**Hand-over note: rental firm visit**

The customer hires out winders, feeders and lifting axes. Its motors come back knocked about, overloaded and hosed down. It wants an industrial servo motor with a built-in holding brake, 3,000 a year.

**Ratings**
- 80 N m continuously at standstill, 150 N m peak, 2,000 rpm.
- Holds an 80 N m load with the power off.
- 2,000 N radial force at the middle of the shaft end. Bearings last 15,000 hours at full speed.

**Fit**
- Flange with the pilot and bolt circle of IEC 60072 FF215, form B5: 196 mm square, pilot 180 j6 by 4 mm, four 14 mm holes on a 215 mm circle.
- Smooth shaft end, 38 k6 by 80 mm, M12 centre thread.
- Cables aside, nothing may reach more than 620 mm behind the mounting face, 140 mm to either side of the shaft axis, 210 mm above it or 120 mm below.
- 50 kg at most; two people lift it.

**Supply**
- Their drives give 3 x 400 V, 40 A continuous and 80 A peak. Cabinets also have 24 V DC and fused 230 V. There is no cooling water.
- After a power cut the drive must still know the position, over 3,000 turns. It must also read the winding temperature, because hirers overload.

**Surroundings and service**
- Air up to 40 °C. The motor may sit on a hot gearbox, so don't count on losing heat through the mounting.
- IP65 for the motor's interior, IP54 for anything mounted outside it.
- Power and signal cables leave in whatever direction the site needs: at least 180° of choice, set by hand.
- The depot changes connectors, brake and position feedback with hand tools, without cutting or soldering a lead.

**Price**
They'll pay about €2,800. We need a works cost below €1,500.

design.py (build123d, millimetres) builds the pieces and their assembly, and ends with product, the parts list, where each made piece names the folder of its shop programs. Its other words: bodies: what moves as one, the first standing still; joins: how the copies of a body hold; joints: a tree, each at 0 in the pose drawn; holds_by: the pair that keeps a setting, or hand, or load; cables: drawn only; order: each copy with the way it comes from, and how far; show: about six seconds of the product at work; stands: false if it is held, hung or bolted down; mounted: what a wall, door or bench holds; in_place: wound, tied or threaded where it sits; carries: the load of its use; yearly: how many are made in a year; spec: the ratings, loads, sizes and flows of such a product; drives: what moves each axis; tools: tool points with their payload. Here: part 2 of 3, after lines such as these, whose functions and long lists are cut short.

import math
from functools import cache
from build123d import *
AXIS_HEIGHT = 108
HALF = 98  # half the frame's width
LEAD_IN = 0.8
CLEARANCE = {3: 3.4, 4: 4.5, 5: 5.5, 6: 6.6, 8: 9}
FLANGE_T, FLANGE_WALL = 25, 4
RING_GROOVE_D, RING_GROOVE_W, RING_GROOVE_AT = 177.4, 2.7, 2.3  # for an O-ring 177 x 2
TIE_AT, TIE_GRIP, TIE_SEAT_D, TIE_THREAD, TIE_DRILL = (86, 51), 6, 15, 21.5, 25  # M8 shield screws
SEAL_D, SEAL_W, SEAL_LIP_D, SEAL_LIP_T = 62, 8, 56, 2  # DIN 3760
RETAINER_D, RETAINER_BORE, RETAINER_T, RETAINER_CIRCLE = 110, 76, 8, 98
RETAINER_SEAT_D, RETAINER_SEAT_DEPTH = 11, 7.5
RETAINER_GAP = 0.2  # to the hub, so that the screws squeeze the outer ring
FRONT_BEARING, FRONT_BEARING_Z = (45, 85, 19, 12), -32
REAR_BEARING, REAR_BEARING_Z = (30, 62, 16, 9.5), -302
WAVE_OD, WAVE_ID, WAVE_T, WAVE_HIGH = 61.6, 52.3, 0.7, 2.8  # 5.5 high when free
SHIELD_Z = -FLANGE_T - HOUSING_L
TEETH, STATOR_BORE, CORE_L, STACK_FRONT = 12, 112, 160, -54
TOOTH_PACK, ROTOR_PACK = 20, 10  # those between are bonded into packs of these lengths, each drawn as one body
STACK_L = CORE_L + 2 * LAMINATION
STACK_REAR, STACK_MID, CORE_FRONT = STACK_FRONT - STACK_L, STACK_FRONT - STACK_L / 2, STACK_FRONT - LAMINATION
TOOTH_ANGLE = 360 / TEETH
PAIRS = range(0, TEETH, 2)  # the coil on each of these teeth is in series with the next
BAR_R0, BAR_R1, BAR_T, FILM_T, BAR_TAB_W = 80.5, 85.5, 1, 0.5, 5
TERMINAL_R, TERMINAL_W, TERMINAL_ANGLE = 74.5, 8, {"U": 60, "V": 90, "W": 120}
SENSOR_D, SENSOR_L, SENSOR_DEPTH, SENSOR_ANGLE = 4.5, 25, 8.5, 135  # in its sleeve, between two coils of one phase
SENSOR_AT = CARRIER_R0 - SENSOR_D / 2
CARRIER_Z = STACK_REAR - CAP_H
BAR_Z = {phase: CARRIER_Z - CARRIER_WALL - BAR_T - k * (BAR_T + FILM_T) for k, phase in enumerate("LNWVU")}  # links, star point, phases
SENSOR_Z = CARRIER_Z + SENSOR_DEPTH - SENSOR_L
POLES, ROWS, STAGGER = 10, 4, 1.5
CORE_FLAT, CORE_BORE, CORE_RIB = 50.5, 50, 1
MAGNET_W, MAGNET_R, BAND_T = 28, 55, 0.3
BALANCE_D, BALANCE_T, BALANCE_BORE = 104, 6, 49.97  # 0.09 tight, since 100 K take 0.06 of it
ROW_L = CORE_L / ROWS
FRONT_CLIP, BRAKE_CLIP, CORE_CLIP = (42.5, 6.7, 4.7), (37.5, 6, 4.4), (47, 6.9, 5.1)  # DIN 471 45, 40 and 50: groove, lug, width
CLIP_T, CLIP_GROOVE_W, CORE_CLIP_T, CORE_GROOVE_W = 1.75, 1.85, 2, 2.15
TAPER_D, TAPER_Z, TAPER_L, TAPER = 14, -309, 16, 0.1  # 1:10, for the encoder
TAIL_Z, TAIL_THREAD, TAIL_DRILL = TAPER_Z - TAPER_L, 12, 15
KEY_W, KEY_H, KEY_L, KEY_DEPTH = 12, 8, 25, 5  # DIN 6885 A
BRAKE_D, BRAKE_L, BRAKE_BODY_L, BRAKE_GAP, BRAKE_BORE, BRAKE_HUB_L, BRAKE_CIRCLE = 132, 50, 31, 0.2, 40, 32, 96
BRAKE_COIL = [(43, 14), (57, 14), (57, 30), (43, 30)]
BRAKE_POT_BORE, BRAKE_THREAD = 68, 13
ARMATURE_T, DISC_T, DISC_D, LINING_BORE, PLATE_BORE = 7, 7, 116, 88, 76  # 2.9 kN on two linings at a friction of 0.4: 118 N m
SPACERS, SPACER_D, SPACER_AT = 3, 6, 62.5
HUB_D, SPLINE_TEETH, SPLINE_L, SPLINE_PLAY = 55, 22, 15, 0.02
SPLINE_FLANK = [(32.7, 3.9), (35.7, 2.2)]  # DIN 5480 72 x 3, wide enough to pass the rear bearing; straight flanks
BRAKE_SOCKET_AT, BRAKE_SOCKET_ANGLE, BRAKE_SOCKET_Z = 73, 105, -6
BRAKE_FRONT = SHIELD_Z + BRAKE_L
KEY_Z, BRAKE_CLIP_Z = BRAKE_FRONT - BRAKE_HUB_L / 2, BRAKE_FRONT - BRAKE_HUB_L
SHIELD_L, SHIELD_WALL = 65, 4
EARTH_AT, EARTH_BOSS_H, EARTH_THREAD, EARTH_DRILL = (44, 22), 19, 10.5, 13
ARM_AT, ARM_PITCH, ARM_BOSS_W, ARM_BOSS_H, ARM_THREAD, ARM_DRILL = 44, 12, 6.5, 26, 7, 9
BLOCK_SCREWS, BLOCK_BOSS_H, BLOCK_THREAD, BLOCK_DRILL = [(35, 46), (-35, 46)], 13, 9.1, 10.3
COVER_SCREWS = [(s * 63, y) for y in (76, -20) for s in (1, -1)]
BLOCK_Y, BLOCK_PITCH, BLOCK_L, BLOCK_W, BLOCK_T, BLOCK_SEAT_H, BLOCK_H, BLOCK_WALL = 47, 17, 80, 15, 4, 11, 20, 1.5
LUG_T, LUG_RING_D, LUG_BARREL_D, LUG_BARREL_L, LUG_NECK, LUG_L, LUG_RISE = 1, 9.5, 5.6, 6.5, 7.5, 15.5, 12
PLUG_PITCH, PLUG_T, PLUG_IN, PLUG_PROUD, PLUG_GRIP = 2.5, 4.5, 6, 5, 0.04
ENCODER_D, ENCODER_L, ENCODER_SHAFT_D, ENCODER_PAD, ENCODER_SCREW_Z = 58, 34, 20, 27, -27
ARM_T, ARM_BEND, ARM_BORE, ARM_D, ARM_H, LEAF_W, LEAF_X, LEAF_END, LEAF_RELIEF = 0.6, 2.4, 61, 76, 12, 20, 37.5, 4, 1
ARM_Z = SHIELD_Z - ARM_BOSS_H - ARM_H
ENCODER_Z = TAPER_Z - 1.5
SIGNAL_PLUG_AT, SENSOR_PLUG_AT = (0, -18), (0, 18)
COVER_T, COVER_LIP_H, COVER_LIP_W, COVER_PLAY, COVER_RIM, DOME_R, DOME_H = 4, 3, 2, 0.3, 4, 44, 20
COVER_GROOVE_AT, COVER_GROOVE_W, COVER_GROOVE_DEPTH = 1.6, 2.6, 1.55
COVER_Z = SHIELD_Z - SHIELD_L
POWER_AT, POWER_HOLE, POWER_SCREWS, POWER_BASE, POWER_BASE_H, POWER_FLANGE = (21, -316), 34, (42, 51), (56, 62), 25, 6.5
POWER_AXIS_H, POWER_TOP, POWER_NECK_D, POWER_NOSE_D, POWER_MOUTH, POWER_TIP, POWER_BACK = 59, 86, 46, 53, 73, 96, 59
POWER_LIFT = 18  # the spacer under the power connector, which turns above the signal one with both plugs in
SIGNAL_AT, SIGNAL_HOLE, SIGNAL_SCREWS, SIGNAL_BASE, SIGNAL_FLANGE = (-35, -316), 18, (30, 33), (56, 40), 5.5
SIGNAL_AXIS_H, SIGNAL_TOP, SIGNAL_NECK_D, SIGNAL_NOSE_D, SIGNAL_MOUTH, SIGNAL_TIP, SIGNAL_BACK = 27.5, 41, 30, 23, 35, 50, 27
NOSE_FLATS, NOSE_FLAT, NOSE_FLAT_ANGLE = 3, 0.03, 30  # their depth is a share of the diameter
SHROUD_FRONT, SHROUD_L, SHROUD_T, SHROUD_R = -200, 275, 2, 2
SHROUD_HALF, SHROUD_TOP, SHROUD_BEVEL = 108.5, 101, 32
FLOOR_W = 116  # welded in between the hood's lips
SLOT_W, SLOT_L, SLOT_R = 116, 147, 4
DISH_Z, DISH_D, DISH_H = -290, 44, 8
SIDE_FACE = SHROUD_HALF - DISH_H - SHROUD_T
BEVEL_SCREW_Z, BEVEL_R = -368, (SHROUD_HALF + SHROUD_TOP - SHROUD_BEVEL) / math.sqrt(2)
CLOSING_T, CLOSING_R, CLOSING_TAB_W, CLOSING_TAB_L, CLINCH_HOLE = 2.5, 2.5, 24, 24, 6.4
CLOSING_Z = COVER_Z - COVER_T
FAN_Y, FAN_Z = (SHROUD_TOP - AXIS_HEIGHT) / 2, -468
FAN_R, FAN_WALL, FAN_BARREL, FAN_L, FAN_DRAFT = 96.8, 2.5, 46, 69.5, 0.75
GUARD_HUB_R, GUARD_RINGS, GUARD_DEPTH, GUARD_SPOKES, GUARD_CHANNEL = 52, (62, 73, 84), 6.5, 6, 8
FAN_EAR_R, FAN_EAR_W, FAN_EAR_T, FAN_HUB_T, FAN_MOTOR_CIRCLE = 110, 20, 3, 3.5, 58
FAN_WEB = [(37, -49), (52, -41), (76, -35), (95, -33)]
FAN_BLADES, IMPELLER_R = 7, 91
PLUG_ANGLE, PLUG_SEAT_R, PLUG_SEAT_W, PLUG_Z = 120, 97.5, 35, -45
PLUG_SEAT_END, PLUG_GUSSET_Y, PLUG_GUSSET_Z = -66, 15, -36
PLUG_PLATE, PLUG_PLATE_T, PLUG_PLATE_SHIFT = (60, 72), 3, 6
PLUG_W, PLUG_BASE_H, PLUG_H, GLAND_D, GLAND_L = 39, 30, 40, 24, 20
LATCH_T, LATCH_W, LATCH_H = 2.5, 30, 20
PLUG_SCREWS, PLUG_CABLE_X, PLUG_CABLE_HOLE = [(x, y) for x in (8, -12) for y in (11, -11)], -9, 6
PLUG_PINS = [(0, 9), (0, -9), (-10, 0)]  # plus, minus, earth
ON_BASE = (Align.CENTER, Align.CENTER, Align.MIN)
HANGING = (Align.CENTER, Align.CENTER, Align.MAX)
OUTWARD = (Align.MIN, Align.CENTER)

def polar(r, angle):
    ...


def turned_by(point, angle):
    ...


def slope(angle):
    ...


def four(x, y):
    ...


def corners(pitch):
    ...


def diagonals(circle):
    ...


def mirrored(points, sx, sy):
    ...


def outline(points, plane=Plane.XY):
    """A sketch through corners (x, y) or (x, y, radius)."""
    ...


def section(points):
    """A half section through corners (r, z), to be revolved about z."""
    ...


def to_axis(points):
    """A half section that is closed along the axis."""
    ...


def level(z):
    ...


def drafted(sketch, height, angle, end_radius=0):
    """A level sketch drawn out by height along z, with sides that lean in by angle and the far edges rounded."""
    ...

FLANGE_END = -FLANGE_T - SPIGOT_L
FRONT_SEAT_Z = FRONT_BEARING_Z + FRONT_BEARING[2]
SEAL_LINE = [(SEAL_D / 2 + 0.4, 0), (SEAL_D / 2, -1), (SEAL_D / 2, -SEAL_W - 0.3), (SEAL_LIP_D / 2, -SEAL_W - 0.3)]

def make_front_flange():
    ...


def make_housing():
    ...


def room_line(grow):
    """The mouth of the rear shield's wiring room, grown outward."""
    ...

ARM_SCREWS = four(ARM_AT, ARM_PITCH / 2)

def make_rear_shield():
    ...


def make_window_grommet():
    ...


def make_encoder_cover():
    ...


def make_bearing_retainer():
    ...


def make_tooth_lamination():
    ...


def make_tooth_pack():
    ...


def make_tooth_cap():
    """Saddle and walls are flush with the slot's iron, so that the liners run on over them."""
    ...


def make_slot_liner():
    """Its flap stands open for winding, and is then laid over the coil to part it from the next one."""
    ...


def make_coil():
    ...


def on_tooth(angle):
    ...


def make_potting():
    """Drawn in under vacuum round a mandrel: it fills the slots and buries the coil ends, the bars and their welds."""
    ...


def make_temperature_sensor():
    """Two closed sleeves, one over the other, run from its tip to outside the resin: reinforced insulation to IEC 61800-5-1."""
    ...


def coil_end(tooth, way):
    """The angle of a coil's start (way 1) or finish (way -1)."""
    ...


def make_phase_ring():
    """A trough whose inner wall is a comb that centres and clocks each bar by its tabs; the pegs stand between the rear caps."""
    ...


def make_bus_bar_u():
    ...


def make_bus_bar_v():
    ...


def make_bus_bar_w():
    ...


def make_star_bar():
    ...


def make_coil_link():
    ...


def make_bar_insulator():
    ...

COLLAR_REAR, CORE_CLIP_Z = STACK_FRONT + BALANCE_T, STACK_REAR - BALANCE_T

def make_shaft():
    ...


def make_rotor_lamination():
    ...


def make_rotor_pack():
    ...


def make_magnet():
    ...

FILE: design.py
def make_rotor_band():
    with BuildPart() as band:
        Cylinder(MAGNET_R + BAND_T, CORE_L)
        Hole(MAGNET_R + 0.01)
    return band.part


BALANCE_BORE_LINE = [(BALANCE_BORE / 2 + 1, BALANCE_T), (BALANCE_BORE / 2, BALANCE_T - 1), (BALANCE_BORE / 2, 0)]
BALANCE_RIM_LINE = [(BALANCE_D / 2 - 1, BALANCE_T), (BALANCE_D / 2, BALANCE_T - 1), (BALANCE_D / 2, 0)]


def make_balance_ring():
    with BuildPart() as ring:
        revolve(section(BALANCE_BORE_LINE + BALANCE_RIM_LINE[::-1]), Axis.Z)
    return ring.part


# ---------------------------------------------------------------- bearings, seals and brake

def bearing_inner(bore, outside, width, ball):
    pitch_r, land = (bore + outside) / 4, (bore + outside) / 4 - 0.3 * ball
    with BuildPart() as ring:
        revolve(section([(bore / 2, 0, 1), (land, 0), (land, width), (bore / 2, width, 1)]), Axis.Z)
        with Locations((0, 0, width / 2)):
            Torus(pitch_r, ball / 2 + 0.04, mode=Mode.SUBTRACT)
    return ring.part


def bearing_outer(bore, outside, width, ball):
    """The outer ring with its two seals and the row of balls."""
    pitch_r = (bore + outside) / 4
    lip, land = pitch_r - 0.3 * ball + 0.03, pitch_r + 0.3 * ball
    side = [(outside / 2, 0, 1), (land, 0), (land, 0.5), (lip, 0.5), (lip, 2.5), (land, 2.5)]
    with BuildPart() as ring:
        revolve(section(side + [(r, width - z, *rest) for r, z, *rest in side[::-1]]), Axis.Z)
        with Locations((0, 0, width / 2)):
            Torus(pitch_r, ball / 2)
    return ring.part


def make_front_bearing_inner():
    return bearing_inner(*FRONT_BEARING)


def make_front_bearing_outer():
    return bearing_outer(*FRONT_BEARING)


def make_rear_bearing_inner():
    return bearing_inner(*REAR_BEARING)


def make_rear_bearing_outer():
    return bearing_outer(*REAR_BEARING)


def make_wave_spring():
    wave = (WAVE_HIGH - WAVE_T) / 2
    edges = [Edge.make_spline([(*polar(d / 2, a), wave + polar(wave, 3 * a)[0]) for a in range(0, 360, 10)], periodic=True) for d in (WAVE_ID, WAVE_OD)]
    with BuildPart() as spring:
        extrude(Face.make_surface_from_curves(*edges), amount=WAVE_T, dir=(0, 0, 1))
    return spring.part


def make_circlip(groove, lug, width, thickness=CLIP_T):
    inner, gap, lug_w, hole = groove / 2, 5.6, 5, 2.5
    across = (gap + lug_w) / 2
    with BuildPart() as clip:
        with BuildSketch():
            with Locations((0, 0.2 * width)):
                Circle(inner + 0.8 * width)
            with Locations((-across, -0.6 * inner), (across, -0.6 * inner)):
                Rectangle(lug_w, inner + lug, align=(Align.CENTER, Align.MAX))
            Circle(inner + lug, mode=Mode.INTERSECT)
            Circle(inner, mode=Mode.SUBTRACT)
            Rectangle(gap, inner + 2 * lug, align=(Align.CENTER, Align.MAX), mode=Mode.SUBTRACT)
            with Locations(*[(s * across, -math.sqrt((inner + lug - hole) ** 2 - across ** 2)) for s in (1, -1)]):
                Circle(hole / 2, mode=Mode.SUBTRACT)
        extrude(amount=thickness)
    return clip.part


def make_shaft_seal():
    r, room, w = FRONT_BEARING[0] / 2, (SEAL_D - FRONT_BEARING[0]) / 2, SEAL_W
    case = [(0.93, 0), (1, 0.1), (1, 0.9), (0.93, 1), (0.76, 1), (0.72, 0.95), (0.72, 0.28)]
    lip = [(0.3, 0.28), (0.25, 0.42), (0.3, 0.56), (0.3, 0.76), (0.36, 0.8), (0.36, 0.88), (0.3, 0.95), (0.23, 0.95), (0, 0.72), (0.2, 0.28), (0.22, 0)]
    with BuildPart() as seal:
        revolve(section([(r + a * room, b * w) for a, b in case] + [(r + a * w, b * w) for a, b in lip]), Axis.Z)
        with Locations((0, 0, 0.66 * w)):
            Torus(r + 0.34 * w, 0.07 * w)  # garter spring
    return seal.part


def make_o_ring(bore, cord=2):
    with BuildPart() as ring:
        Torus((bore + cord) / 2, cord / 2)
    return ring.part


def make_cover_o_ring():
    path = outline(room_line(COVER_GROOVE_AT)).wire()
    with BuildPart() as ring:
        with BuildSketch(Plane(path @ 0, z_dir=path % 0)):
            Circle(1)
        sweep(path=path)
    return ring.part


def make_key():
    with BuildPart() as key:
        with BuildSketch():
            SlotOverall(KEY_L, KEY_W)
        extrude(amount=KEY_H)
        chamfer(key.edges().filter_by(Plane.XY), 0.5)
    return key.part


def make_plug(ways, under=0):
    """A keyed, latching plug; z = 0 lies on its socket's mouth, and the leads leave toward -z."""
    with BuildPart() as plug:
        with BuildSketch(level(-PLUG_PROUD)):
            Rectangle((ways + 1) * PLUG_PITCH - under, PLUG_T - under)
            with Locations((0, PLUG_T / 2)):  # key and latch
                Rectangle(PLUG_PITCH, 2)
        extrude(amount=PLUG_PROUD + PLUG_IN)
    return plug.part


BRAKE_SOCKET = Pos(*polar(BRAKE_SOCKET_AT, BRAKE_SOCKET_ANGLE), BRAKE_SOCKET_Z) * Rot(0, 0, BRAKE_SOCKET_ANGLE - 90)
DISC_Z = BRAKE_BODY_L + ARMATURE_T + BRAKE_GAP / 2


def make_brake_body():
    """Magnet pot, spacers and end plate; z = 0 lies on the rear shield. The springs in the pot are left out."""
    bore, r, plate, plug = BRAKE_POT_BORE / 2, BRAKE_D / 2, DISC_Z + DISC_T + BRAKE_GAP / 2, make_plug(2, PLUG_GRIP)
    with BuildPart() as body:
        revolve(section([(bore, LEAD_IN), (bore + LEAD_IN, 0), (r, 0, 1), (r, BRAKE_BODY_L), (bore, BRAKE_BODY_L)]), Axis.Z)
        revolve(section([*BRAKE_COIL[:2], *[(x, BRAKE_BODY_L) for x, _ in BRAKE_COIL[2:]]]), Axis.Z, mode=Mode.SUBTRACT)
        revolve(section([(PLATE_BORE / 2, plate), (r, plate, 0.5), (r, BRAKE_L, 2), (PLATE_BORE / 2, BRAKE_L, 2)]), Axis.Z)
        with Locations(level(BRAKE_BODY_L)), PolarLocations(SPACER_AT, SPACERS, start_angle=90):
            Cylinder(SPACER_D / 2, plate + 1 - BRAKE_BODY_L, align=ON_BASE)
        with Locations(*diagonals(BRAKE_CIRCLE)):
            Cylinder(6 / 2, BRAKE_THREAD, align=ON_BASE, mode=Mode.SUBTRACT)  # M6
        with Locations(BRAKE_SOCKET):  # the coil's socket reaches through the shield's window
            Box(11, 9, 24, align=ON_BASE)
            with Locations((0, 0, 19)):
                Box(11, 9, 10, align=(Align.CENTER, Align.MAX, Align.CENTER))
            add(plug, mode=Mode.SUBTRACT)
    return body.part


def make_brake_coil():
    with BuildPart() as coil:
        revolve(section(BRAKE_COIL), Axis.Z)
    return coil.part


def make_brake_armature():
    """It slides on the spacers and doesn't turn; drawn released."""
    with BuildPart() as armature:
        Cylinder(BRAKE_D / 2, ARMATURE_T, align=ON_BASE)
        Hole(PLATE_BORE / 2)
        with BuildSketch(), PolarLocations(SPACER_AT + SPACER_D / 2, SPACERS, start_angle=90):
            SlotCenterToCenter(SPACER_D, SPACER_D + 0.06)
        extrude(amount=ARMATURE_T, mode=Mode.SUBTRACT)
    return armature.part


def spline(play):
    flank = [(x + play, y + play) for x, y in SPLINE_FLANK]
    tooth = [(x, -y) for x, y in flank] + flank[::-1]
    return outline([turned_by(p, k * 360 / SPLINE_TEETH) for k in range(SPLINE_TEETH) for p in tooth])


def make_brake_disc():
    with BuildPart() as disc:
        Cylinder(DISC_D / 2, DISC_T, align=ON_BASE)
        with Locations(level(0), level(DISC_T)):  # the linings stand proud of the carrier
            Cylinder(LINING_BORE / 2, 1, mode=Mode.SUBTRACT)
        extrude(spline(SPLINE_PLAY), DISC_T, mode=Mode.SUBTRACT)
    return disc.part


def make_brake_hub():
    """z = 0 lies on the shaft's shoulder. The teeth are pointed toward the disc, which comes from the rear."""
    bore, root, tip = BRAKE_BORE / 2, SPLINE_FLANK[0][0] - 0.5, SPLINE_FLANK[1][0] + 0.5
    with BuildPart() as hub:
        extrude(spline(0), -BRAKE_HUB_L)
        revolve(section([(bore, -1), (bore + 1, 0), (tip, 0), (tip, 2.5 - SPLINE_L), (root, -SPLINE_L), (HUB_D / 2, -SPLINE_L, 1),
                         (HUB_D / 2, -BRAKE_HUB_L), (bore, -BRAKE_HUB_L)]), Axis.Z, mode=Mode.INTERSECT)
        Box(KEY_W, bore + 3.3, BRAKE_HUB_L, align=(Align.CENTER, Align.MIN, Align.MAX), mode=Mode.SUBTRACT)
    return hub.part


# ---------------------------------------------------------------- encoder and terminals

ENCODER_SCREWS = [Location((x, y, ENCODER_SCREW_Z), (-math.copysign(90, y), 0, 0)) for x, y in four(ARM_PITCH / 2, ENCODER_PAD)]
ENCODER_SEAT_Z = TAIL_Z - 10  # where the central screw bears
ENCODER_SOCKETS = [(Pos(*SIGNAL_PLUG_AT, -ENCODER_L), 4), (Pos(*SENSOR_PLUG_AT, -ENCODER_L), 2)]


def make_encoder_case():
    """Closed, with its electronics inside and two sockets in its back."""
    r, bore = ENCODER_D / 2, ENCODER_SHAFT_D / 2 + 0.03
    sockets = [place * make_plug(ways, PLUG_GRIP) for place, ways in ENCODER_SOCKETS]
    with BuildPart() as case:
        revolve(section([(bore, 0), (r, 0, 2), (r, -ENCODER_L, 1), (bore, -ENCODER_L), (bore, -21), (24, -21), (24, -16), (bore, -16)]), Axis.Z)
        Box(ENCODER_D + 2, 2 * ENCODER_PAD, ENCODER_L, align=HANGING, mode=Mode.INTERSECT)
        with GridLocations(0, 2 * ENCODER_PAD, 1, 2):  # room for the arm's leaves to give
            Box(ENCODER_D, 2, -ENCODER_SCREW_Z - 3, align=HANGING, mode=Mode.SUBTRACT)
        with Locations(*ENCODER_SCREWS):
            Hole(3 / 2, ARM_THREAD)  # M3
        add(sockets, mode=Mode.SUBTRACT)
    return case.part


def make_encoder_rotor():
    """Hollow tapered shaft with the code disc."""
    r, seat, floor = ENCODER_SHAFT_D / 2, ENCODER_SEAT_Z - ENCODER_Z, TAIL_Z - 1 - ENCODER_Z
    cone = [((TAPER_D + TAPER * (ENCODER_Z + z - TAPER_Z)) / 2, z) for z in (floor, 0)]
    with BuildPart() as rotor:
        revolve(section([*cone, (r, 0), (r, -18), (22, -18), (22, -19), (r, -19), (r, seat), (CLEARANCE[5] / 2, seat), (CLEARANCE[5] / 2, floor)]), Axis.Z)
    return rotor.part


LEAF_HOLE_Z = ENCODER_Z + ENCODER_SCREW_Z - ARM_Z
SHIELD_LEAF_ROOT, CASE_LEAF_ROOT = LEAF_X - ARM_BEND, ENCODER_PAD + ARM_T + ARM_BEND


def arm_ring():
    with BuildSketch() as ring:
        Circle(ARM_D / 2)
        Rectangle(ARM_D, LEAF_W)
        Rectangle(2 * SHIELD_LEAF_ROOT, 2 * ARM_D, mode=Mode.INTERSECT)
        Circle(ARM_BORE / 2, mode=Mode.SUBTRACT)
        with GridLocations(0, ARM_BORE, 1, 2):
            Rectangle(LEAF_W, ARM_BORE - 2 * CASE_LEAF_ROOT + 2)
        Rectangle(LEAF_W, 2 * CASE_LEAF_ROOT, mode=Mode.SUBTRACT)
        with GridLocations(LEAF_W + LEAF_RELIEF, 0, 2, 1):
            SlotCenterToCenter(2 * CASE_LEAF_ROOT + LEAF_RELIEF, LEAF_RELIEF, rotation=90, mode=Mode.SUBTRACT)
    return ring.sketch


def make_torque_arm():
    """A ring with two leaves to the shield and two, square to them, to the encoder: stiff against turning, soft across and along the axis."""
    t, r, foot, end = ARM_T, ARM_BEND, ARM_AT + LEAF_END, LEAF_HOLE_Z - LEAF_END
    to_shield = [(SHIELD_LEAF_ROOT - 1, 0), (LEAF_X + t, 0, r + t), (LEAF_X + t, ARM_H - t, r), (foot, ARM_H - t), (foot, ARM_H), (LEAF_X, ARM_H, r + t),
                 (LEAF_X, t, r), (SHIELD_LEAF_ROOT - 1, t)]
    to_case = [(CASE_LEAF_ROOT + 1, t), (ENCODER_PAD, t, r + t), (ENCODER_PAD, end), (ENCODER_PAD + t, end), (ENCODER_PAD + t, 0, r), (CASE_LEAF_ROOT + 1, 0)]
    with BuildPart() as arm:
        extrude(arm_ring(), t)
        for leaf, plane in ((to_shield, Plane.XZ), (to_case, Plane.YZ)):
            for side in (1, -1):
                extrude(outline(mirrored(leaf, side, 1), plane), LEAF_W / 2, both=True)
        with Locations(*ARM_SCREWS):
            Hole(CLEARANCE[3] / 2)
        with Locations(level(ENCODER_Z - ARM_Z)), Locations(*ENCODER_SCREWS):
            Hole(CLEARANCE[3] / 2, 2 * t)
    return arm.part


STUDS = {phase: (k * BLOCK_PITCH, BLOCK_Y) for phase, k in zip("UVW", (1, 0, -1))}
STUD_THREAD = 8.5  # M5, in a brass insert


def make_terminal_block():
    """z = 0 lies on the shield's bosses. Walls part the poles from each other and from the bearing's hub."""
    with BuildPart() as block:
        with Locations((0, BLOCK_Y)):
            Box(BLOCK_L, BLOCK_W, BLOCK_T, align=HANGING)
            with GridLocations(BLOCK_PITCH, 0, 2, 1):
                Box(BLOCK_WALL, BLOCK_W, BLOCK_H, align=HANGING)
            with Locations((0, (BLOCK_WALL - BLOCK_W) / 2)):
                Box(3 * BLOCK_PITCH, BLOCK_WALL, BLOCK_H, align=HANGING)
        with Locations(level(-BLOCK_SEAT_H)), Locations(*STUDS.values()):
            Cylinder(LUG_RING_D / 2 + 0.5, BLOCK_SEAT_H, align=ON_BASE)
            Cylinder(5 / 2, STUD_THREAD, align=ON_BASE, mode=Mode.SUBTRACT)
        with Locations(*BLOCK_SCREWS):
            Hole(CLEARANCE[4] / 2)
    return block.part


def make_lug(angled=False):
    """A crimped ring terminal, M5; the angled one has its barrel upright."""
    r = LUG_BARREL_D / 2
    with BuildPart() as lug:
        with BuildSketch():
            Circle(LUG_RING_D / 2)
            Rectangle((LUG_NECK if angled else LUG_L - LUG_BARREL_L) + LUG_T, 4.8, align=OUTWARD)
            Circle(2.65, mode=Mode.SUBTRACT)
        extrude(amount=LUG_T)
        if angled:
            with Locations((LUG_NECK, 0)):
                Box(LUG_T, 4.8, LUG_RISE / 2, align=(Align.MIN, Align.CENTER, Align.MIN))
        with BuildSketch(Plane((LUG_NECK + r, 0, LUG_RISE)) if angled else Plane((LUG_L, 0, r), z_dir=(1, 0, 0))):
            Circle(r - 0.05)
            Circle(r - LUG_T + 0.05, mode=Mode.SUBTRACT)
        extrude(amount=-LUG_BARREL_L)
    return lug.part


# ---------------------------------------------------------------- connectors: z up from the pad, the mouth toward -x

def swivel_line(r, low, high, play):
    """A connector's swivel neck with its retaining bead, as (r, z)."""
    return [(r - play, low + play), (r - play, low + 2 + play), (r + 1.2 - play, low + 2 + play), (r + 1.2 - play, low + 4 - play),
            (r - play, low + 4 - play), (r - play, high + play)]


def seal_groove(bore):
    return section([(bore / 2 - 0.35, 0), (bore / 2 + 2.35, 0), (bore / 2 + 2.35, COVER_GROOVE_DEPTH), (bore / 2 - 0.35, COVER_GROOVE_DEPTH)])


def mouthward(reach, height):
    """The plane across a connector's barrel, reach from the swivel axis; its y points up."""
    return Plane((-reach, 0, height), x_dir=(0, -1, 0), z_dir=(-1, 0, 0))


def make_grommet(hole):
    """It lines a hole of the pad and leaves the leads free to twist and slide as the connector swivels."""
    with BuildPart() as grommet:
        revolve(section([(hole / 2, -5, 0.5), (hole / 2, 2.5, 0.5), (hole / 2 - 2, 2.5, 1), (hole / 2 - 2, -5, 1)]), Axis.Z)
    return grommet.part


def make_power_spacer():
    """It stands on the pad under the power connector's base, and has the same seal below."""
    with BuildPart() as spacer:
        with BuildSketch():
            RectangleRounded(*POWER_BASE, 6)
        extrude(amount=POWER_LIFT)
        with GridLocations(*POWER_SCREWS, 2, 2):
            Hole(CLEARANCE[4] / 2)
        Hole(POWER_HOLE / 2)
        revolve(seal_groove(POWER_HOLE + 4), Axis.Z, mode=Mode.SUBTRACT)
    return spacer.part


def make_power_base():
    with BuildPart() as base:
        with BuildSketch():
            RectangleRounded(*POWER_BASE, 6)
        extrude(amount=POWER_FLANGE)
        Cylinder(POWER_BASE[0] / 2 - 0.5, POWER_BASE_H, align=ON_BASE)
        fillet(base.edges().group_by(Axis.Z)[-1], 2)
        with GridLocations(*POWER_SCREWS, 2, 2):
            Hole(CLEARANCE[4] / 2)
        Hole(POWER_HOLE / 2)
        revolve(to_axis(swivel_line(20, 12, POWER_BASE_H, 0)), Axis.Z, mode=Mode.SUBTRACT)
        revolve(seal_groove(POWER_HOLE + 4), Axis.Z, mode=Mode.SUBTRACT)
    return base.part


def make_power_head():
    r = POWER_NECK_D / 2
    barrel = [(POWER_MOUTH - 3, (27.5, -27.5, 27), (27.5, 27.5, 27)), (52, (25.5, -28.5, 25), (25.5, 26.5, 22)),  # reach, lower and upper corner
              (32, (22, -29, 21), (22, 26.6, 13)), (3, (20, -29, 14), (20, 26.9, 3))]
    with BuildPart() as head:
        revolve(to_axis([*swivel_line(20, 12, POWER_BASE_H, 0.03), (r, POWER_BASE_H + 0.03), (r, POWER_TOP, 2)]), Axis.Z)
        loft([outline(half + mirrored(half, -1, 1), mouthward(reach, POWER_AXIS_H)) for reach, *half in barrel])
        with Locations(mouthward(POWER_MOUTH, POWER_AXIS_H)):
            Cone(27.8, 28.8, 3.5, align=HANGING)
        for reach, wide, high in ((68, 53, 16), (37, 51, 28), (32, 38, 22)):  # the cheeks on both sides of the barrel
            with BuildSketch(mouthward(reach, POWER_AXIS_H + 5)):
                RectangleRounded(wide, high, 6)
        loft(ruled=True)
        with Locations(*[Location((-40, s * 22, POWER_AXIS_H + 17), (-s * 50, 0, 0)) for s in (1, -1)]):  # windows of the insert's catches
            Cylinder(4, 7, mode=Mode.SUBTRACT)
        with BuildSketch(mouthward(-30, POWER_TOP - 14.5)):  # the lid at the back
            RectangleRounded(26, 27, 4)
        extrude(amount=16)
        fillet(head.edges().group_by(Axis.X)[-1], 1.5)
        Cylinder(POWER_HOLE / 2, POWER_AXIS_H + 14, align=ON_BASE, mode=Mode.SUBTRACT)
        with Locations(mouthward(0, POWER_AXIS_H)):
            Cylinder(19, POWER_MOUTH, align=ON_BASE, mode=Mode.SUBTRACT)
    return head.part


def contact_insert(d, length, pitch, tail_d, tail, pins):
    """A threaded sleeve with its pins; z = 0 lies on the head's mouth."""
    r, depth = d / 2, 0.45 * pitch
    with BuildPart() as insert:
        revolve(to_axis([(tail_d / 2, -tail), (tail_d / 2, 0), (r, 0), (r, 0.2 * length), (r - 0.025 * length, 0.3 * length), (r - 0.025 * length, 0.4 * length),
                         (r, 0.5 * length), (r, length, 0.6), (0.8 * r, length), (0.8 * r, 0.2 * length)]), Axis.Z)
        for turn in range(int(0.45 * length / pitch)):  # the thread, as rings
            z = 0.5 * length + (turn + 0.5) * pitch
            revolve(section([(r - depth, z), (r + depth, z - 2 * depth * slope(30)), (r + depth, z + 2 * depth * slope(30))]), Axis.Z, mode=Mode.SUBTRACT)
        with Locations(level(0.4 * length)), PolarLocations(r - NOSE_FLAT * d, NOSE_FLATS, start_angle=NOSE_FLAT_ANGLE):  # for the quick lock
            Box(r, d, length, align=(Align.MIN, Align.CENTER, Align.MIN), mode=Mode.SUBTRACT)
        for x, y, pin in pins:
            with Locations((x, y, 0)):
                Cylinder(pin / 2, 0.8 * length, align=ON_BASE)
        with Locations((0, 0.8 * r, 0)):
            Box(0.1 * d, 0.08 * d, 0.9 * length, align=ON_BASE)  # key
    return insert.part


POWER_PINS = {"U": (-6, 8, 3.6), "V": (4, 8, 3.6), "W": (9, -1, 3.6), "PE": (-9, -2, 3.6), "+": (-2, -9, 2), "-": (2, -9, 2)}
LEAD_D = {"U": 4.2, "V": 4.2, "W": 4.2, "PE": 3.6, "+": 1.8, "-": 1.8, "signal": 3.6}
LEAD_AT = {pin: (0.6 * up, -0.6 * across) for pin, (across, up, _) in POWER_PINS.items()}  # near the swivel's axis, where they twist least


def make_power_insert():
    return contact_insert(POWER_NOSE_D, POWER_TIP - POWER_MOUTH, 2, 38, POWER_MOUTH - POWER_BACK, POWER_PINS.values())


def make_signal_base():
    with BuildPart() as base:
        with BuildSketch():
            RectangleRounded(*SIGNAL_BASE, 6)
        extrude(amount=3)
        with BuildSketch():
            RectangleRounded(SIGNAL_BASE[1] + 4, SIGNAL_BASE[1], 5)
        extrude(amount=SIGNAL_FLANGE)
        Cylinder(SIGNAL_NECK_D / 2 + 1, 9.5, align=ON_BASE)
        with GridLocations(*SIGNAL_SCREWS, 2, 2):
            Hole(CLEARANCE[3] / 2)
        Hole(SIGNAL_HOLE / 2)
        revolve(to_axis(swivel_line(12, 3, 9.5, 0)), Axis.Z, mode=Mode.SUBTRACT)
        revolve(seal_groove(SIGNAL_HOLE + 4), Axis.Z, mode=Mode.SUBTRACT)
    return base.part


def make_signal_head():
    r = SIGNAL_NECK_D / 2
    with BuildPart() as head:
        revolve(to_axis([*swivel_line(12, 3, 9.5, 0.03), (r, 9.53), (r, SIGNAL_TOP, 3)]), Axis.Z)
        for reach, drop, wide, high, corner in ((SIGNAL_MOUTH - 6, 0, 23, 23, 11), (12, 2.6, 27, 28.5, 6), (1, 2.2, 28, 30, 5)):
            with BuildSketch(mouthward(reach, SIGNAL_AXIS_H - drop)):
                RectangleRounded(wide, high, corner)
        loft(ruled=True)
        with Locations(mouthward(SIGNAL_MOUTH, SIGNAL_AXIS_H)):
            Cylinder(12.6, 7, align=HANGING)
            with Locations((0, 0, -3.5)):  # the groove in the collar
                Torus(12.6, 0.7, mode=Mode.SUBTRACT)
        with BuildSketch(mouthward(-21, SIGNAL_AXIS_H)):  # the lid at the back
            RectangleRounded(20, 22, 4)
        extrude(amount=12)
        fillet(head.edges().group_by(Axis.X)[-1], 1.5)
        Cylinder(SIGNAL_HOLE / 2, SIGNAL_AXIS_H + 6, align=ON_BASE, mode=Mode.SUBTRACT)
        with Locations(mouthward(0, SIGNAL_AXIS_H)):
            Cylinder(8.5, SIGNAL_MOUTH, align=ON_BASE, mode=Mode.SUBTRACT)
    return head.part


def make_signal_insert():
    return contact_insert(SIGNAL_NOSE_D, SIGNAL_TIP - SIGNAL_MOUTH, 1, 17, SIGNAL_MOUTH - SIGNAL_BACK, [(*polar(5, a), 1) for a in range(0, 360, 45)])


# ---------------------------------------------------------------- shroud and fan

def shroud_line(inset, radius):
    """The shroud's eight corners, inset from its outside."""
    x, top, bottom = SHROUD_HALF - inset, SHROUD_TOP - inset, inset - AXIS_HEIGHT
    bevel = SHROUD_BEVEL - inset * (1 - slope(22.5))
    half = [(x - bevel, bottom, radius), (x, bottom + bevel, radius), (x, top - bevel, radius), (x - bevel, top, radius)]
    return half + mirrored(half, -1, 1)


def on_bevel(side, r, z):
    """A place on the line square to an upper bevel; its z points outward and its x along the motor."""
    way = (*polar(1, 90 - side * 45), 0)
    return Plane(Vector(way) * r + Vector(0, 0, z), x_dir=(0, 0, 1), z_dir=way).location


def on_side(side, x, z):
    return Location((side * x, 0, z), (0, side * 90, 0))


def make_shroud():
    with BuildPart() as shroud:
        extrude(outline(shroud_line(0, SHROUD_R + SHROUD_T)), -SHROUD_L)
        extrude(outline(shroud_line(SHROUD_T, SHROUD_R)), -SHROUD_L, mode=Mode.SUBTRACT)
        with Locations((0, -AXIS_HEIGHT, 0)):
            Box(FLOOR_W, 4 * SHROUD_T, SHROUD_L, align=HANGING, mode=Mode.SUBTRACT)
        with BuildSketch(Plane.XZ.offset(-SHROUD_TOP)):  # the slot that passes the connectors
            RectangleRounded(SLOT_W, 2 * SLOT_L, SLOT_R)
        extrude(amount=SHROUD_T, mode=Mode.SUBTRACT)
        for x, mode in ((SHROUD_HALF - SHROUD_T, Mode.ADD), (SHROUD_HALF, Mode.SUBTRACT)):  # dished screw seats
            with Locations(*[on_side(s, x, DISH_Z - SHROUD_FRONT) for s in (1, -1)]):
                Cone(DISH_D / 2 - DISH_H, DISH_D / 2, DISH_H, align=HANGING, mode=mode)
        with Locations(on_side(1, 0, DISH_Z - SHROUD_FRONT)):
            Hole(CLEARANCE[6] / 2)
        with Locations(*[on_bevel(s, BEVEL_R, BEVEL_SCREW_Z - SHROUD_FRONT) for s in (1, -1)]):
            Hole(CLEARANCE[6] / 2, SHROUD_T + 1)
    return shroud.part


def make_shroud_floor():
    with BuildPart() as floor:
        Box(FLOOR_W, SHROUD_L, SHROUD_T, align=ON_BASE)
    return floor.part


FAN_SCREWS = [(x, y + FAN_Y) for x, y in diagonals(2 * FAN_EAR_R)]


def make_shroud_end_plate():
    with BuildPart() as plate:
        extrude(outline(shroud_line(SHROUD_T + 0.05, SHROUD_R + 1)), SHROUD_T)
        with Locations((0, FAN_Y)):
            Hole(FAN_R - FAN_WALL)
        with Locations(*FAN_SCREWS):
            Hole(CLINCH_HOLE / 2)
    return plate.part


CLOSING_REACH = BEVEL_R - SHROUD_T - 0.02  # to the outside of its tabs
CLOSING_HOLE_Z = BEVEL_SCREW_Z - CLOSING_Z


def closing_outline(reach):
    """The closing plate in the flat, with its arms reaching so far from the motor's axis."""
    w, top = CLOSING_TAB_W / 2, SHROUD_TOP - SHROUD_T - 0.6
    half = [(DOME_R + 8 + w * math.sqrt(2), DOME_R + 8, 3), turned_by((reach, -w), 45), turned_by((reach, w), 45),
            turned_by((CLOSING_REACH - 12, w, 2), 45), (SLOT_W / 2 + 2, top, 2)]
    return outline(half + mirrored(half, -1, 1))


def make_closing_plate():
    t, outer = CLOSING_T, CLOSING_REACH
    root = outer - t - CLOSING_R - 1
    with BuildPart() as plate:
        extrude(closing_outline(root), -t)
        for angle in (45, 135):
            along = Plane((0, 0, 0), x_dir=(*polar(1, angle), 0), z_dir=(*polar(1, angle - 90), 0))
            extrude(outline([(root, 0), (root, -t), (outer - t, -t, CLOSING_R), (outer - t, -CLOSING_TAB_L), (outer, -CLOSING_TAB_L),
                             (outer, 0, CLOSING_R + t)], along), CLOSING_TAB_W / 2, both=True)
        with Locations(*COVER_SCREWS[:2]):
            Hole(CLEARANCE[4] / 2)
        with Locations(*[on_bevel(s, outer, CLOSING_HOLE_Z) for s in (1, -1)]):
            Hole(CLINCH_HOLE / 2, t + 1)
    return plate.part


# The fan housing has its plug seat toward +x. On the seat, z points outward and x along the motor.
PLUG_SEAT = Pos(PLUG_SEAT_R, 0, PLUG_Z) * Rot(0, FAN_DRAFT, 0) * Plane((0, 0, 0), x_dir=(0, 0, 1), z_dir=(1, 0, 0)).location
FAN_END_R, FAN_HUB_Z = FAN_R - FAN_BARREL * slope(FAN_DRAFT), GUARD_DEPTH - FAN_L


def guard_z(r):
    """The back of the conical guard at radius r."""
    return -FAN_L + (FAN_L - FAN_BARREL) * (r - GUARD_HUB_R) / (FAN_END_R - GUARD_HUB_R)


GUARD_TIP_Z, SPRUE_D = guard_z(GUARD_HUB_R - 1.2), 4


SPOKES = [*[Rot(0, 0, k * 360 / GUARD_SPOKES) for k in range(1, GUARD_SPOKES)], *[Pos(0, s * (GUARD_CHANNEL + FAN_WALL) / 2) for s in (1, -1)]]


def fan_room():
    end = FAN_END_R - FAN_WALL
    return to_axis([(FAN_R - FAN_WALL, 0), (end, guard_z(end) + GUARD_DEPTH), (GUARD_HUB_R, FAN_HUB_Z)])


def fan_web():
    """It stands on the inside of a spoke, and ties it into hub and barrel."""
    (inner, _), (outer, high), low = FAN_WEB[0], FAN_WEB[-1], FAN_HUB_Z - 0.5
    flank = [(FAN_WALL / 2 + 0.1, low), (FAN_WALL / 2 - 0.25, high + 1)]
    with BuildPart() as web:
        extrude(section([(inner - 0.3, low), *FAN_WEB, (outer, guard_z(outer) + GUARD_DEPTH - 0.5), (GUARD_HUB_R, low)]), FAN_WALL, both=True)
        extrude(outline(flank + mirrored(flank, -1, 1), Plane.YZ), FAN_R, mode=Mode.INTERSECT)
    return web.part

@cache
def fan_housing_moulding():
    end, rib, web = FAN_END_R - FAN_WALL, FAN_WALL / 2, fan_web()
    with BuildPart() as spoke:
        loft([outline([(-rib + 0.1, guard_z(r)), (rib - 0.1, guard_z(r)), (rib + 0.3, guard_z(r) + 9), (-rib - 0.3, guard_z(r) + 9)], Plane.YZ.offset(r))
              for r in (GUARD_HUB_R - 1.2, FAN_END_R - 1.2)], ruled=True)
    with BuildPart() as housing:
        for r in GUARD_RINGS:
            z = guard_z(r) + 0.8
            revolve(section([(r - rib - 0.2, z + 8), (r - rib + 0.1, z, 0.8), (r + rib - 0.1, z, 0.8), (r + rib + 0.2, z + 8)]), Axis.Z)
        Box(FAN_R, GUARD_CHANNEL + FAN_WALL, FAN_L, align=(Align.MIN, Align.CENTER, Align.MAX), mode=Mode.SUBTRACT)  # way for the fan's lead
        revolve(section([(FAN_R, 0), (FAN_END_R, 0.6 - FAN_BARREL), (FAN_END_R - 0.6, -FAN_BARREL), (end + 0.15, -FAN_BARREL),
                         (end, guard_z(end) + GUARD_DEPTH), (end - 1, 0)]), Axis.Z)
        revolve(to_axis([(GUARD_HUB_R + 0.3, FAN_HUB_Z + 1), (GUARD_HUB_R, -FAN_L, 0.8), (GUARD_HUB_R - FAN_WALL, -FAN_L, 0.8),
                         (GUARD_HUB_R - FAN_WALL - 0.2, FAN_HUB_Z - FAN_HUB_T, 1)]), Axis.Z)
        with Locations(*SPOKES):
            add(spoke.part)
        with Locations((0, 0, GUARD_TIP_Z)):  # the sprue's pip
            Cone(SPRUE_D / 2, SPRUE_D / 2 + 0.2, FAN_HUB_Z - GUARD_TIP_Z, align=ON_BASE)
        with BuildSketch(mode=Mode.PRIVATE) as ears:
            for angle in (45, 135):
                SlotCenterToCenter(2 * FAN_EAR_R, FAN_EAR_W, rotation=angle - PLUG_ANGLE)
        add(drafted(ears.sketch, -FAN_EAR_T, 2))
        with BuildSketch(mode=Mode.PRIVATE) as seat, Locations((PLUG_SEAT_R - PLUG_Z * slope(FAN_DRAFT), 0)):
            Rectangle(5.4, PLUG_SEAT_W, align=(Align.MAX, Align.CENTER))
        add(drafted(seat.sketch, PLUG_SEAT_END, FAN_DRAFT))
        with BuildSketch(level(PLUG_GUSSET_Z), mode=Mode.PRIVATE) as gussets:  # from the plug's seat to the hub
            with Locations(*[(GUARD_HUB_R - 3.5, s * PLUG_GUSSET_Y) for s in (1, -1)]):
                Rectangle(PLUG_SEAT_R - GUARD_HUB_R + 1, FAN_WALL + 0.6, align=OUTWARD)
        add(drafted(gussets.sketch, PLUG_SEAT_END - PLUG_GUSSET_Z, FAN_DRAFT))
        revolve(fan_room(), Axis.Z, mode=Mode.SUBTRACT)
        with Locations(*SPOKES):
            add(web)
        with Locations(level(FAN_HUB_Z)), Locations(*diagonals(FAN_MOTOR_CIRCLE)):
            Cone(CLEARANCE[4] / 2 + 0.1, CLEARANCE[4] / 2, FAN_HUB_T, align=HANGING, mode=Mode.SUBTRACT)
        with PolarLocations(FAN_EAR_R, 4, start_angle=45 - PLUG_ANGLE):
            Cone(CLEARANCE[5] / 2 + 0.1, CLEARANCE[5] / 2, FAN_EAR_T, align=HANGING, mode=Mode.SUBTRACT)
    return housing.part


INSERT_D, INSERT_L, SEAT_DRILL = 5, 4, 8
SEAT_HOLES = [*[(p, INSERT_D) for p in PLUG_SCREWS], ((PLUG_CABLE_X, 0), PLUG_CABLE_HOLE)]


def make_fan_housing():
    with BuildPart() as housing:
        add(fan_housing_moulding())
        for place, d in SEAT_HOLES:
            with Locations(PLUG_SEAT * Pos(*place)):
                Hole(d / 2, SEAT_DRILL)
    return housing.part


def make_plug_plate():
    with BuildPart() as plate:
        with BuildSketch(), Locations((PLUG_PLATE_SHIFT, 0)):
            RectangleRounded(*PLUG_PLATE, 8)
        extrude(amount=PLUG_PLATE_T)
        with Locations(*PLUG_SCREWS):
            Hole(CLEARANCE[4] / 2)
        with Locations((PLUG_CABLE_X, 0)):
            Hole(5.5)
    return plate.part


def make_fan_socket():
    with BuildPart() as socket:
        with BuildSketch():
            RectangleRounded(PLUG_W, PLUG_W, 4)
        extrude(amount=PLUG_BASE_H)
        fillet(socket.edges().group_by(Axis.Z)[0], 3)
        chamfer(socket.edges().group_by(Axis.Z)[-1], 0.8)
        with BuildSketch(level(PLUG_BASE_H - 1)):  # the latch's cheeks
            RectangleRounded(PLUG_W + 2 * LATCH_T, LATCH_W, 2)
        extrude(amount=-LATCH_H)
        with Locations(level(PLUG_BASE_H)):
            with Locations(*PLUG_SCREWS):
                CounterBoreHole(CLEARANCE[4] / 2, 4, PLUG_BASE_H - 5)
            with Locations(*PLUG_PINS):
                Cylinder(2, 12, align=ON_BASE)
        with Locations((PLUG_CABLE_X, 0, -PLUG_PLATE_T)):  # the collar lines the plate's hole and grips the lead
            Cylinder(5.3, PLUG_PLATE_T, align=ON_BASE)
            Cylinder(2.6, 12, align=ON_BASE, mode=Mode.SUBTRACT)
    return socket.part


def make_fan_plug():
    with BuildPart() as plug:
        with BuildSketch():
            RectangleRounded(PLUG_W, PLUG_W, 4)
        extrude(amount=PLUG_H)
        fillet(plug.edges().group_by(Axis.Z)[-1], 2.5)
        chamfer(plug.edges().group_by(Axis.Z)[0], 0.8)
        with Locations(mouthward(PLUG_W / 2 + GLAND_L, PLUG_H - GLAND_D / 2 - 0.7)):
            Cylinder(GLAND_D / 2, GLAND_L + 4, align=HANGING)
            Hole(5, GLAND_L)
        chamfer(plug.edges().group_by(Axis.X)[0], 0.8)
        with Locations(*PLUG_PINS):
            Cylinder(2, 13, align=ON_BASE, mode=Mode.SUBTRACT)
    return plug.part


FAN_MOTOR_R = 36


def make_fan_stator():
    with BuildPart() as stator:
        revolve(to_axis([(FAN_MOTOR_R, 0), (FAN_MOTOR_R, 15), (13, 15), (13, 22), (32, 22, 4), (32, 56, 4), (13, 56), (13, 62), (4.03, 62),
                         (4.03, 12), (6, 12), (6, 9)]), Axis.Z)
        with Locations(*diagonals(FAN_MOTOR_CIRCLE)):
            Cylinder(4 / 2, 9, align=ON_BASE, mode=Mode.SUBTRACT)  # M4
    return stator.part


def make_fan_impeller():
    with BuildPart() as blade:
        for r, chord, angle in ((FAN_MOTOR_R - 3, 34, 48), (60, 44, 34), (IMPELLER_R - 3.5, 54, 25)):
            with BuildSketch(Plane.YZ.offset(r)), Locations((0, 46)):
                Ellipse(chord / 2, 1.2, rotation=angle)
        loft()
    with BuildPart() as impeller:
        revolve(to_axis([(FAN_MOTOR_R + 2, 17), (FAN_MOTOR_R + 2, 66, 6)]), Axis.Z)
        with PolarLocations(0, FAN_BLADES, start_angle=25):
            add(blade.part)
        revolve(to_axis([(32.5, 17), (32.5, 62.1)]), Axis.Z, mode=Mode.SUBTRACT)
        revolve(to_axis([(5.9, 9.1), (5.9, 11.9), (4, 11.9), (4, 63)]), Axis.Z)
    return impeller.part


# ---------------------------------------------------------------- fasteners

def screw(d, length, head, key, socket):
    tip = min(0.12 * d, 0.6)
    with BuildPart() as piece:
        revolve(to_axis([(d / 2 - tip, -length), (d / 2, tip - length), (d / 2, 0), *head]), Axis.Z)
        with BuildSketch(level(head[-1][1])):
            RegularPolygon(key / 2, 6, major_radius=False)
        extrude(amount=-socket, mode=Mode.SUBTRACT)
    return piece.part


def make_cap_screw(d, length):
    """ISO 4762."""
    head, key = {3: (5.5, 2.5), 4: (7, 3), 5: (8.5, 4), 6: (10, 5), 8: (13, 6)}[d]
    return screw(d, length, [(head / 2, 0), (head / 2, 0.9 * d), (head / 2 - 0.1 * d, d)], key, 0.55 * d)


def make_button_screw(d, length):
    """ISO 7380."""
    r, high, key = {4: (3.8, 2.2, 2.5), 5: (4.75, 2.75, 3), 6: (5.25, 3.3, 4)}[d]
    return screw(d, length, [(r, 0), (r, 0.15 * high), (0.8 * r, 0.7 * high, 0.7 * d), (0.6 * key, high)], key, 0.6 * high)


def make_washer(bore, outside, thickness):
    with BuildPart() as washer:
        Cylinder(outside / 2, thickness, align=ON_BASE)
        Hole(bore / 2)
    return washer.part


def make_clinch_nut():
    with BuildPart() as nut:
        Cylinder(4.35, 2, align=ON_BASE)
        Cylinder(CLINCH_HOLE / 2, 0.9, align=HANGING)
        Hole(5 / 2)
    return nut.part


def make_threaded_insert():
    with BuildPart() as insert:
        Cylinder(INSERT_D / 2, INSERT_L, align=HANGING)
        Hole(4 / 2)
    return insert.part


# ---------------------------------------------------------------- places

MOTOR = Plane((0, 0, AXIS_HEIGHT), x_dir=(0, 1, 0), z_dir=(1, 0, 0)).location
OVER = Rot(180, 0, 0)


def at(z, xy=(0, 0), angle=0):
    return MOTOR * Pos(*xy, z) * Rot(0, 0, angle)


def on_pad(where, x=0, y=0, z=0):
    return Pos(where[1] + x, where[0] + y, AXIS_HEIGHT + HALF + z)


def on_stud(phase, height=0, angle=90):
    """A place above a seat of the terminal block, with x at that angle and z toward the rear."""
    return at(SHIELD_Z - BLOCK_BOSS_H - BLOCK_SEAT_H - height, STUDS[phase], angle) * OVER


def stator_lug(phase):
    """Each stator lead's lug points at the place where that lead comes through the window."""
    (x0, y0), (x1, y1) = STUDS[phase], polar(TERMINAL_R, TERMINAL_ANGLE[phase])
    return on_stud(phase, 0, math.degrees(math.atan2(y1 - y0, x1 - x0)))


def stagger(row):
    return (row - (ROWS - 1) / 2) * STAGGER


TOOTH_PACKS, ROTOR_PACKS = CORE_L // TOOTH_PACK, CORE_L // ROTOR_PACK
TOOTH_ANGLES = [k * TOOTH_ANGLE for k in range(TEETH)]
RING_AT = RING_GROOVE_AT + RING_GROOVE_W / 2
SIDE_WASHER, BEVEL_WASHER, HUB_WASHER = (6.4, 18, 1.6), (5.3, 15, 1), (4.3, 12, 1)  # bore, outside, thickness
LOCK_WASHER, SCREW_SEAL = (5.1, 9.2, 1.2), (5.7, 10, 1)
FAN = at(FAN_Z, (0, FAN_Y), PLUG_ANGLE)
PLUG = FAN * PLUG_SEAT
EARTH = at(SHIELD_Z - EARTH_BOSS_H, EARTH_AT, 90) * OVER

if __name__ == "__main__":
    tooth_pack, tooth_cap, slot_liner, coil = make_tooth_pack(), make_tooth_cap(), make_slot_liner(), make_coil()
    rotor_pack, magnet, balance_ring, bar_insulator = make_rotor_pack(), make_magnet(), make_balance_ring(), make_bar_insulator()
    coil_link, body_o_ring, clinch_nut, threaded_insert = make_coil_link(), make_o_ring(177), make_clinch_nut(), make_threaded_insert()
    m8x25, m6x16, m5x35, m4x12 = make_cap_screw(8, 25), make_cap_screw(6, 16), make_cap_screw(5, 35), make_cap_screw(4, 12)
    m5x10, m3x10, m3x6 = make_cap_screw(5, 10), make_cap_screw(3, 10), make_cap_screw(3, 6)
    button_m6, button_m5, button_m4 = make_button_screw(6, 16), make_button_screw(5, 8), make_button_screw(4, 12)
    side_washer, bevel_washer, hub_washer = make_washer(*SIDE_WASHER), make_washer(*BEVEL_WASHER), make_washer(*HUB_WASHER)
    screw_seal, lock_washer, lug, angled_lug = make_washer(*SCREW_SEAL), make_washer(*LOCK_WASHER), make_lug(), make_lug(True)
    tooth_lamination, rotor_lamination = make_tooth_lamination(), make_rotor_lamination()
    power_o_ring, m4x30 = make_o_ring(POWER_HOLE + 4), make_cap_screw(4, 30)
    assembly = Compound(children=[
        at(-FLANGE_T) * make_housing(),  # Housing-1
        at(0) * make_front_flange(),  # Front flange-1
        at(SHIELD_Z) * make_rear_shield(),  # Rear shield-1
        at(SHIELD_Z) * make_window_grommet(),  # Window grommet-1
        at(COVER_Z) * make_encoder_cover(),  # Encoder cover-1
        *[at(z) * body_o_ring for z in (-FLANGE_T - RING_AT, SHIELD_Z + RING_AT)],  # Body O-ring
        at(COVER_Z - COVER_GROOVE_DEPTH / 2) * make_cover_o_ring(),  # Cover O-ring-1
        *[at(TIE_GRIP - FLANGE_T, p) * m8x25 for p in four(*TIE_AT)],  # Shield screw
        *[at(SHIELD_Z - TIE_GRIP, p) * OVER * m8x25 for p in four(*TIE_AT)],  # Shield screw
        *[at(CLOSING_Z - CLOSING_T * (p[1] > 0), p) * OVER * m4x12 for p in COVER_SCREWS],  # Cover screw
        *[MOTOR * on_tooth(a) * Pos(0, 0, k * TOOTH_PACK - CORE_L / 2) * tooth_pack for a in TOOTH_ANGLES for k in range(TOOTH_PACKS)],  # Stator tooth pack
        *[MOTOR * on_tooth(a) * Pos(0, 0, z) * tooth_lamination for a in TOOTH_ANGLES for z in (-STACK_L / 2, CORE_L / 2)],  # Tooth lamination
        *[MOTOR * on_tooth(a) * end * Pos(0, 0, STACK_L / 2) * tooth_cap for a in TOOTH_ANGLES for end in (Rot(), OVER)],  # Tooth cap
        *[MOTOR * on_tooth(a) * side * slot_liner for a in TOOTH_ANGLES for side in (Rot(), OVER)],  # Slot liner
        *[MOTOR * on_tooth(a) * coil for a in TOOTH_ANGLES],  # Stator coil
        at(0) * make_potting(),  # Potting-1
        at(SENSOR_Z, polar(SENSOR_AT, SENSOR_ANGLE)) * make_temperature_sensor(),  # Temperature sensor-1
        at(CARRIER_Z) * make_phase_ring(),  # Phase ring-1
        *[at(BAR_Z["L"], angle=coil_end(k, -1)) * coil_link for k in PAIRS],  # Coil link
        at(BAR_Z["N"]) * make_star_bar(),  # Star bar-1
        at(BAR_Z["W"]) * make_bus_bar_w(),  # Bus bar W-1
        at(BAR_Z["V"]) * make_bus_bar_v(),  # Bus bar V-1
        at(BAR_Z["U"]) * make_bus_bar_u(),  # Bus bar U-1
        *[at(BAR_Z[phase] - FILM_T) * bar_insulator for phase in "LNWV"],  # Bar insulator
        at(0) * make_shaft(),  # Shaft-1
        *[at(CORE_FRONT - (k + 1) * ROTOR_PACK, angle=stagger(k * ROWS // ROTOR_PACKS)) * rotor_pack for k in range(ROTOR_PACKS)],  # Rotor pack
        *[at(z, angle=stagger(row)) * rotor_lamination for z, row in ((CORE_FRONT, 0), (STACK_REAR, ROWS - 1))],  # Rotor lamination
        *[at(CORE_FRONT - (row + 0.5) * ROW_L, angle=stagger(row) + k * 360 / POLES) * Pos(CORE_FLAT, 0) * magnet for row in range(ROWS) for k in range(POLES)],  # Rotor magnet
        at(STACK_MID) * make_rotor_band(),  # Rotor band-1
        *[at(z) * balance_ring for z in (STACK_FRONT, CORE_CLIP_Z)],  # Balance ring
        at(CORE_CLIP_Z - CORE_CLIP_T) * make_circlip(*CORE_CLIP, CORE_CLIP_T),  # Core circlip-1
        at(FRONT_BEARING_Z) * make_front_bearing_inner(),  # Front bearing inner-1
        at(FRONT_BEARING_Z) * make_front_bearing_outer(),  # Front bearing outer-1
        at(FRONT_SEAT_Z) * make_circlip(*FRONT_CLIP),  # Bearing circlip-1
        at(FLANGE_END - RETAINER_GAP) * make_bearing_retainer(),  # Bearing retainer-1
        *[at(-RETAINER_SEAT_DEPTH, p) * screw_seal for p in diagonals(RETAINER_CIRCLE)],  # Screw seal
        *[at(SCREW_SEAL[2] - RETAINER_SEAT_DEPTH, p) * m5x35 for p in diagonals(RETAINER_CIRCLE)],  # Retainer screw
        at(SEAL_LINE[-1][1] + SEAL_W) * OVER * make_shaft_seal(),  # Shaft seal-1
        at(REAR_BEARING_Z) * make_rear_bearing_inner(),  # Rear bearing inner-1
        at(REAR_BEARING_Z) * make_rear_bearing_outer(),  # Rear bearing outer-1
        at(REAR_BEARING_Z - WAVE_HIGH) * make_wave_spring(),  # Wave spring washer-1
        at(SHIELD_Z) * make_brake_body(),  # Brake body-1
        at(SHIELD_Z) * make_brake_coil(),  # Brake coil-1
        at(SHIELD_Z + BRAKE_BODY_L) * make_brake_armature(),  # Brake armature-1
        at(SHIELD_Z + DISC_Z) * make_brake_disc(),  # Brake disc-1
        at(BRAKE_FRONT) * make_brake_hub(),  # Brake hub-1
        at(SHIELD_Z) * BRAKE_SOCKET * make_plug(2),  # Brake plug-1
        at(KEY_Z, (0, BRAKE_BORE / 2 - KEY_DEPTH)) * Rot(-90, 0, 90) * make_key(),  # Brake key-1
        at(BRAKE_CLIP_Z - CLIP_T) * make_circlip(*BRAKE_CLIP),  # Brake circlip-1
        *[at(SHIELD_Z - SHIELD_WALL, p) * OVER * m6x16 for p in diagonals(BRAKE_CIRCLE)],  # Brake screw
        at(ENCODER_Z) * make_encoder_case(),  # Encoder case-1
        at(ENCODER_Z) * make_encoder_rotor(),  # Encoder rotor-1
        at(ENCODER_SEAT_Z) * OVER * make_cap_screw(5, 20),  # Encoder screw-1
        at(ARM_Z) * make_torque_arm(),  # Torque arm-1
        *[at(ENCODER_Z) * place * Pos(0, 0, ARM_T) * m3x6 for place in ENCODER_SCREWS],  # Arm screw
        *[at(SHIELD_Z - ARM_BOSS_H - ARM_T, p) * OVER * m3x6 for p in ARM_SCREWS],  # Arm screw
        at(ENCODER_Z - ENCODER_L, SIGNAL_PLUG_AT) * make_plug(4),  # Signal plug-1
        at(ENCODER_Z - ENCODER_L, SENSOR_PLUG_AT) * make_plug(2),  # Sensor plug-1
        at(SHIELD_Z - BLOCK_BOSS_H) * make_terminal_block(),  # Terminal block-1
        *[at(SHIELD_Z - BLOCK_BOSS_H - BLOCK_T, p) * OVER * m4x12 for p in BLOCK_SCREWS],  # Block screw
        *[stator_lug(phase) * lug for phase in STUDS],  # Stator lead lug
        *[on_stud(phase, LUG_T) * angled_lug for phase in STUDS],  # Connector lead lug
        *[on_stud(phase, 2 * LUG_T) * lock_washer for phase in STUDS],  # Terminal washer
        *[on_stud(phase, 2 * LUG_T + LOCK_WASHER[2]) * m5x10 for phase in STUDS],  # Terminal screw
        EARTH * angled_lug,  # Earth lug-1
        EARTH * Pos(0, 0, LUG_T) * lock_washer,  # Earth washer-1
        EARTH * Pos(0, 0, LUG_T + LOCK_WASHER[2]) * m5x10,  # Earth screw-1
        on_pad(POWER_AT) * make_grommet(POWER_HOLE),  # Power grommet-1
        on_pad(SIGNAL_AT) * make_grommet(SIGNAL_HOLE),  # Signal grommet-1
        on_pad(POWER_AT) * make_power_spacer(),  # Power spacer-1
        on_pad(POWER_AT, z=POWER_LIFT) * make_power_base(),  # Power connector base-1
        on_pad(POWER_AT, z=POWER_LIFT) * make_power_head(),  # Power connector head-1
        on_pad(POWER_AT, z=POWER_LIFT) * mouthward(POWER_MOUTH, POWER_AXIS_H).location * make_power_insert(),  # Power connector insert-1
        *[on_pad(POWER_AT, z=z + COVER_GROOVE_DEPTH / 2) * power_o_ring for z in (0, POWER_LIFT)],  # Power O-ring
        *[on_pad(POWER_AT, *p, POWER_LIFT + POWER_FLANGE) * m4x30 for p in corners(POWER_SCREWS)],  # Power connector screw
        on_pad(SIGNAL_AT) * make_signal_base(),  # Encoder connector base-1
        on_pad(SIGNAL_AT) * make_signal_head(),  # Encoder connector head-1
        on_pad(SIGNAL_AT) * mouthward(SIGNAL_MOUTH, SIGNAL_AXIS_H).location * make_signal_insert(),  # Encoder connector insert-1
        on_pad(SIGNAL_AT, z=COVER_GROOVE_DEPTH / 2) * make_o_ring(SIGNAL_HOLE + 4),  # Signal O-ring-1
        *[on_pad(SIGNAL_AT, *p, SIGNAL_FLANGE) * m3x10 for p in corners(SIGNAL_SCREWS)],  # Encoder connector screw
        at(CLOSING_Z) * make_closing_plate(),  # Closing plate-1
        *[MOTOR * on_bevel(s, CLOSING_REACH - CLOSING_T, BEVEL_SCREW_Z) * OVER * clinch_nut for s in (1, -1)],  # Clinch nut
        at(SHROUD_FRONT) * make_shroud(),  # Shroud-1
        at(SHROUD_FRONT - SHROUD_L / 2, (0, -AXIS_HEIGHT)) * Rot(-90, 0, 0) * make_shroud_floor(),  # Shroud floor-1
        at(FAN_Z) * make_shroud_end_plate(),  # Shroud end plate-1
        *[at(FAN_Z + SHROUD_T, p) * clinch_nut for p in FAN_SCREWS],  # Clinch nut
        *[MOTOR * on_side(s, SIDE_FACE + SHROUD_T, DISH_Z) * side_washer for s in (1, -1)],  # Side washer
        *[MOTOR * on_side(s, SIDE_FACE + SHROUD_T + SIDE_WASHER[2], DISH_Z) * button_m6 for s in (1, -1)],  # Side screw
        *[MOTOR * on_bevel(s, BEVEL_R, BEVEL_SCREW_Z) * bevel_washer for s in (1, -1)],  # Bevel washer
        *[MOTOR * on_bevel(s, BEVEL_R + BEVEL_WASHER[2], BEVEL_SCREW_Z) * button_m5 for s in (1, -1)],  # Bevel screw
        FAN * make_fan_housing(),  # Fan housing-1
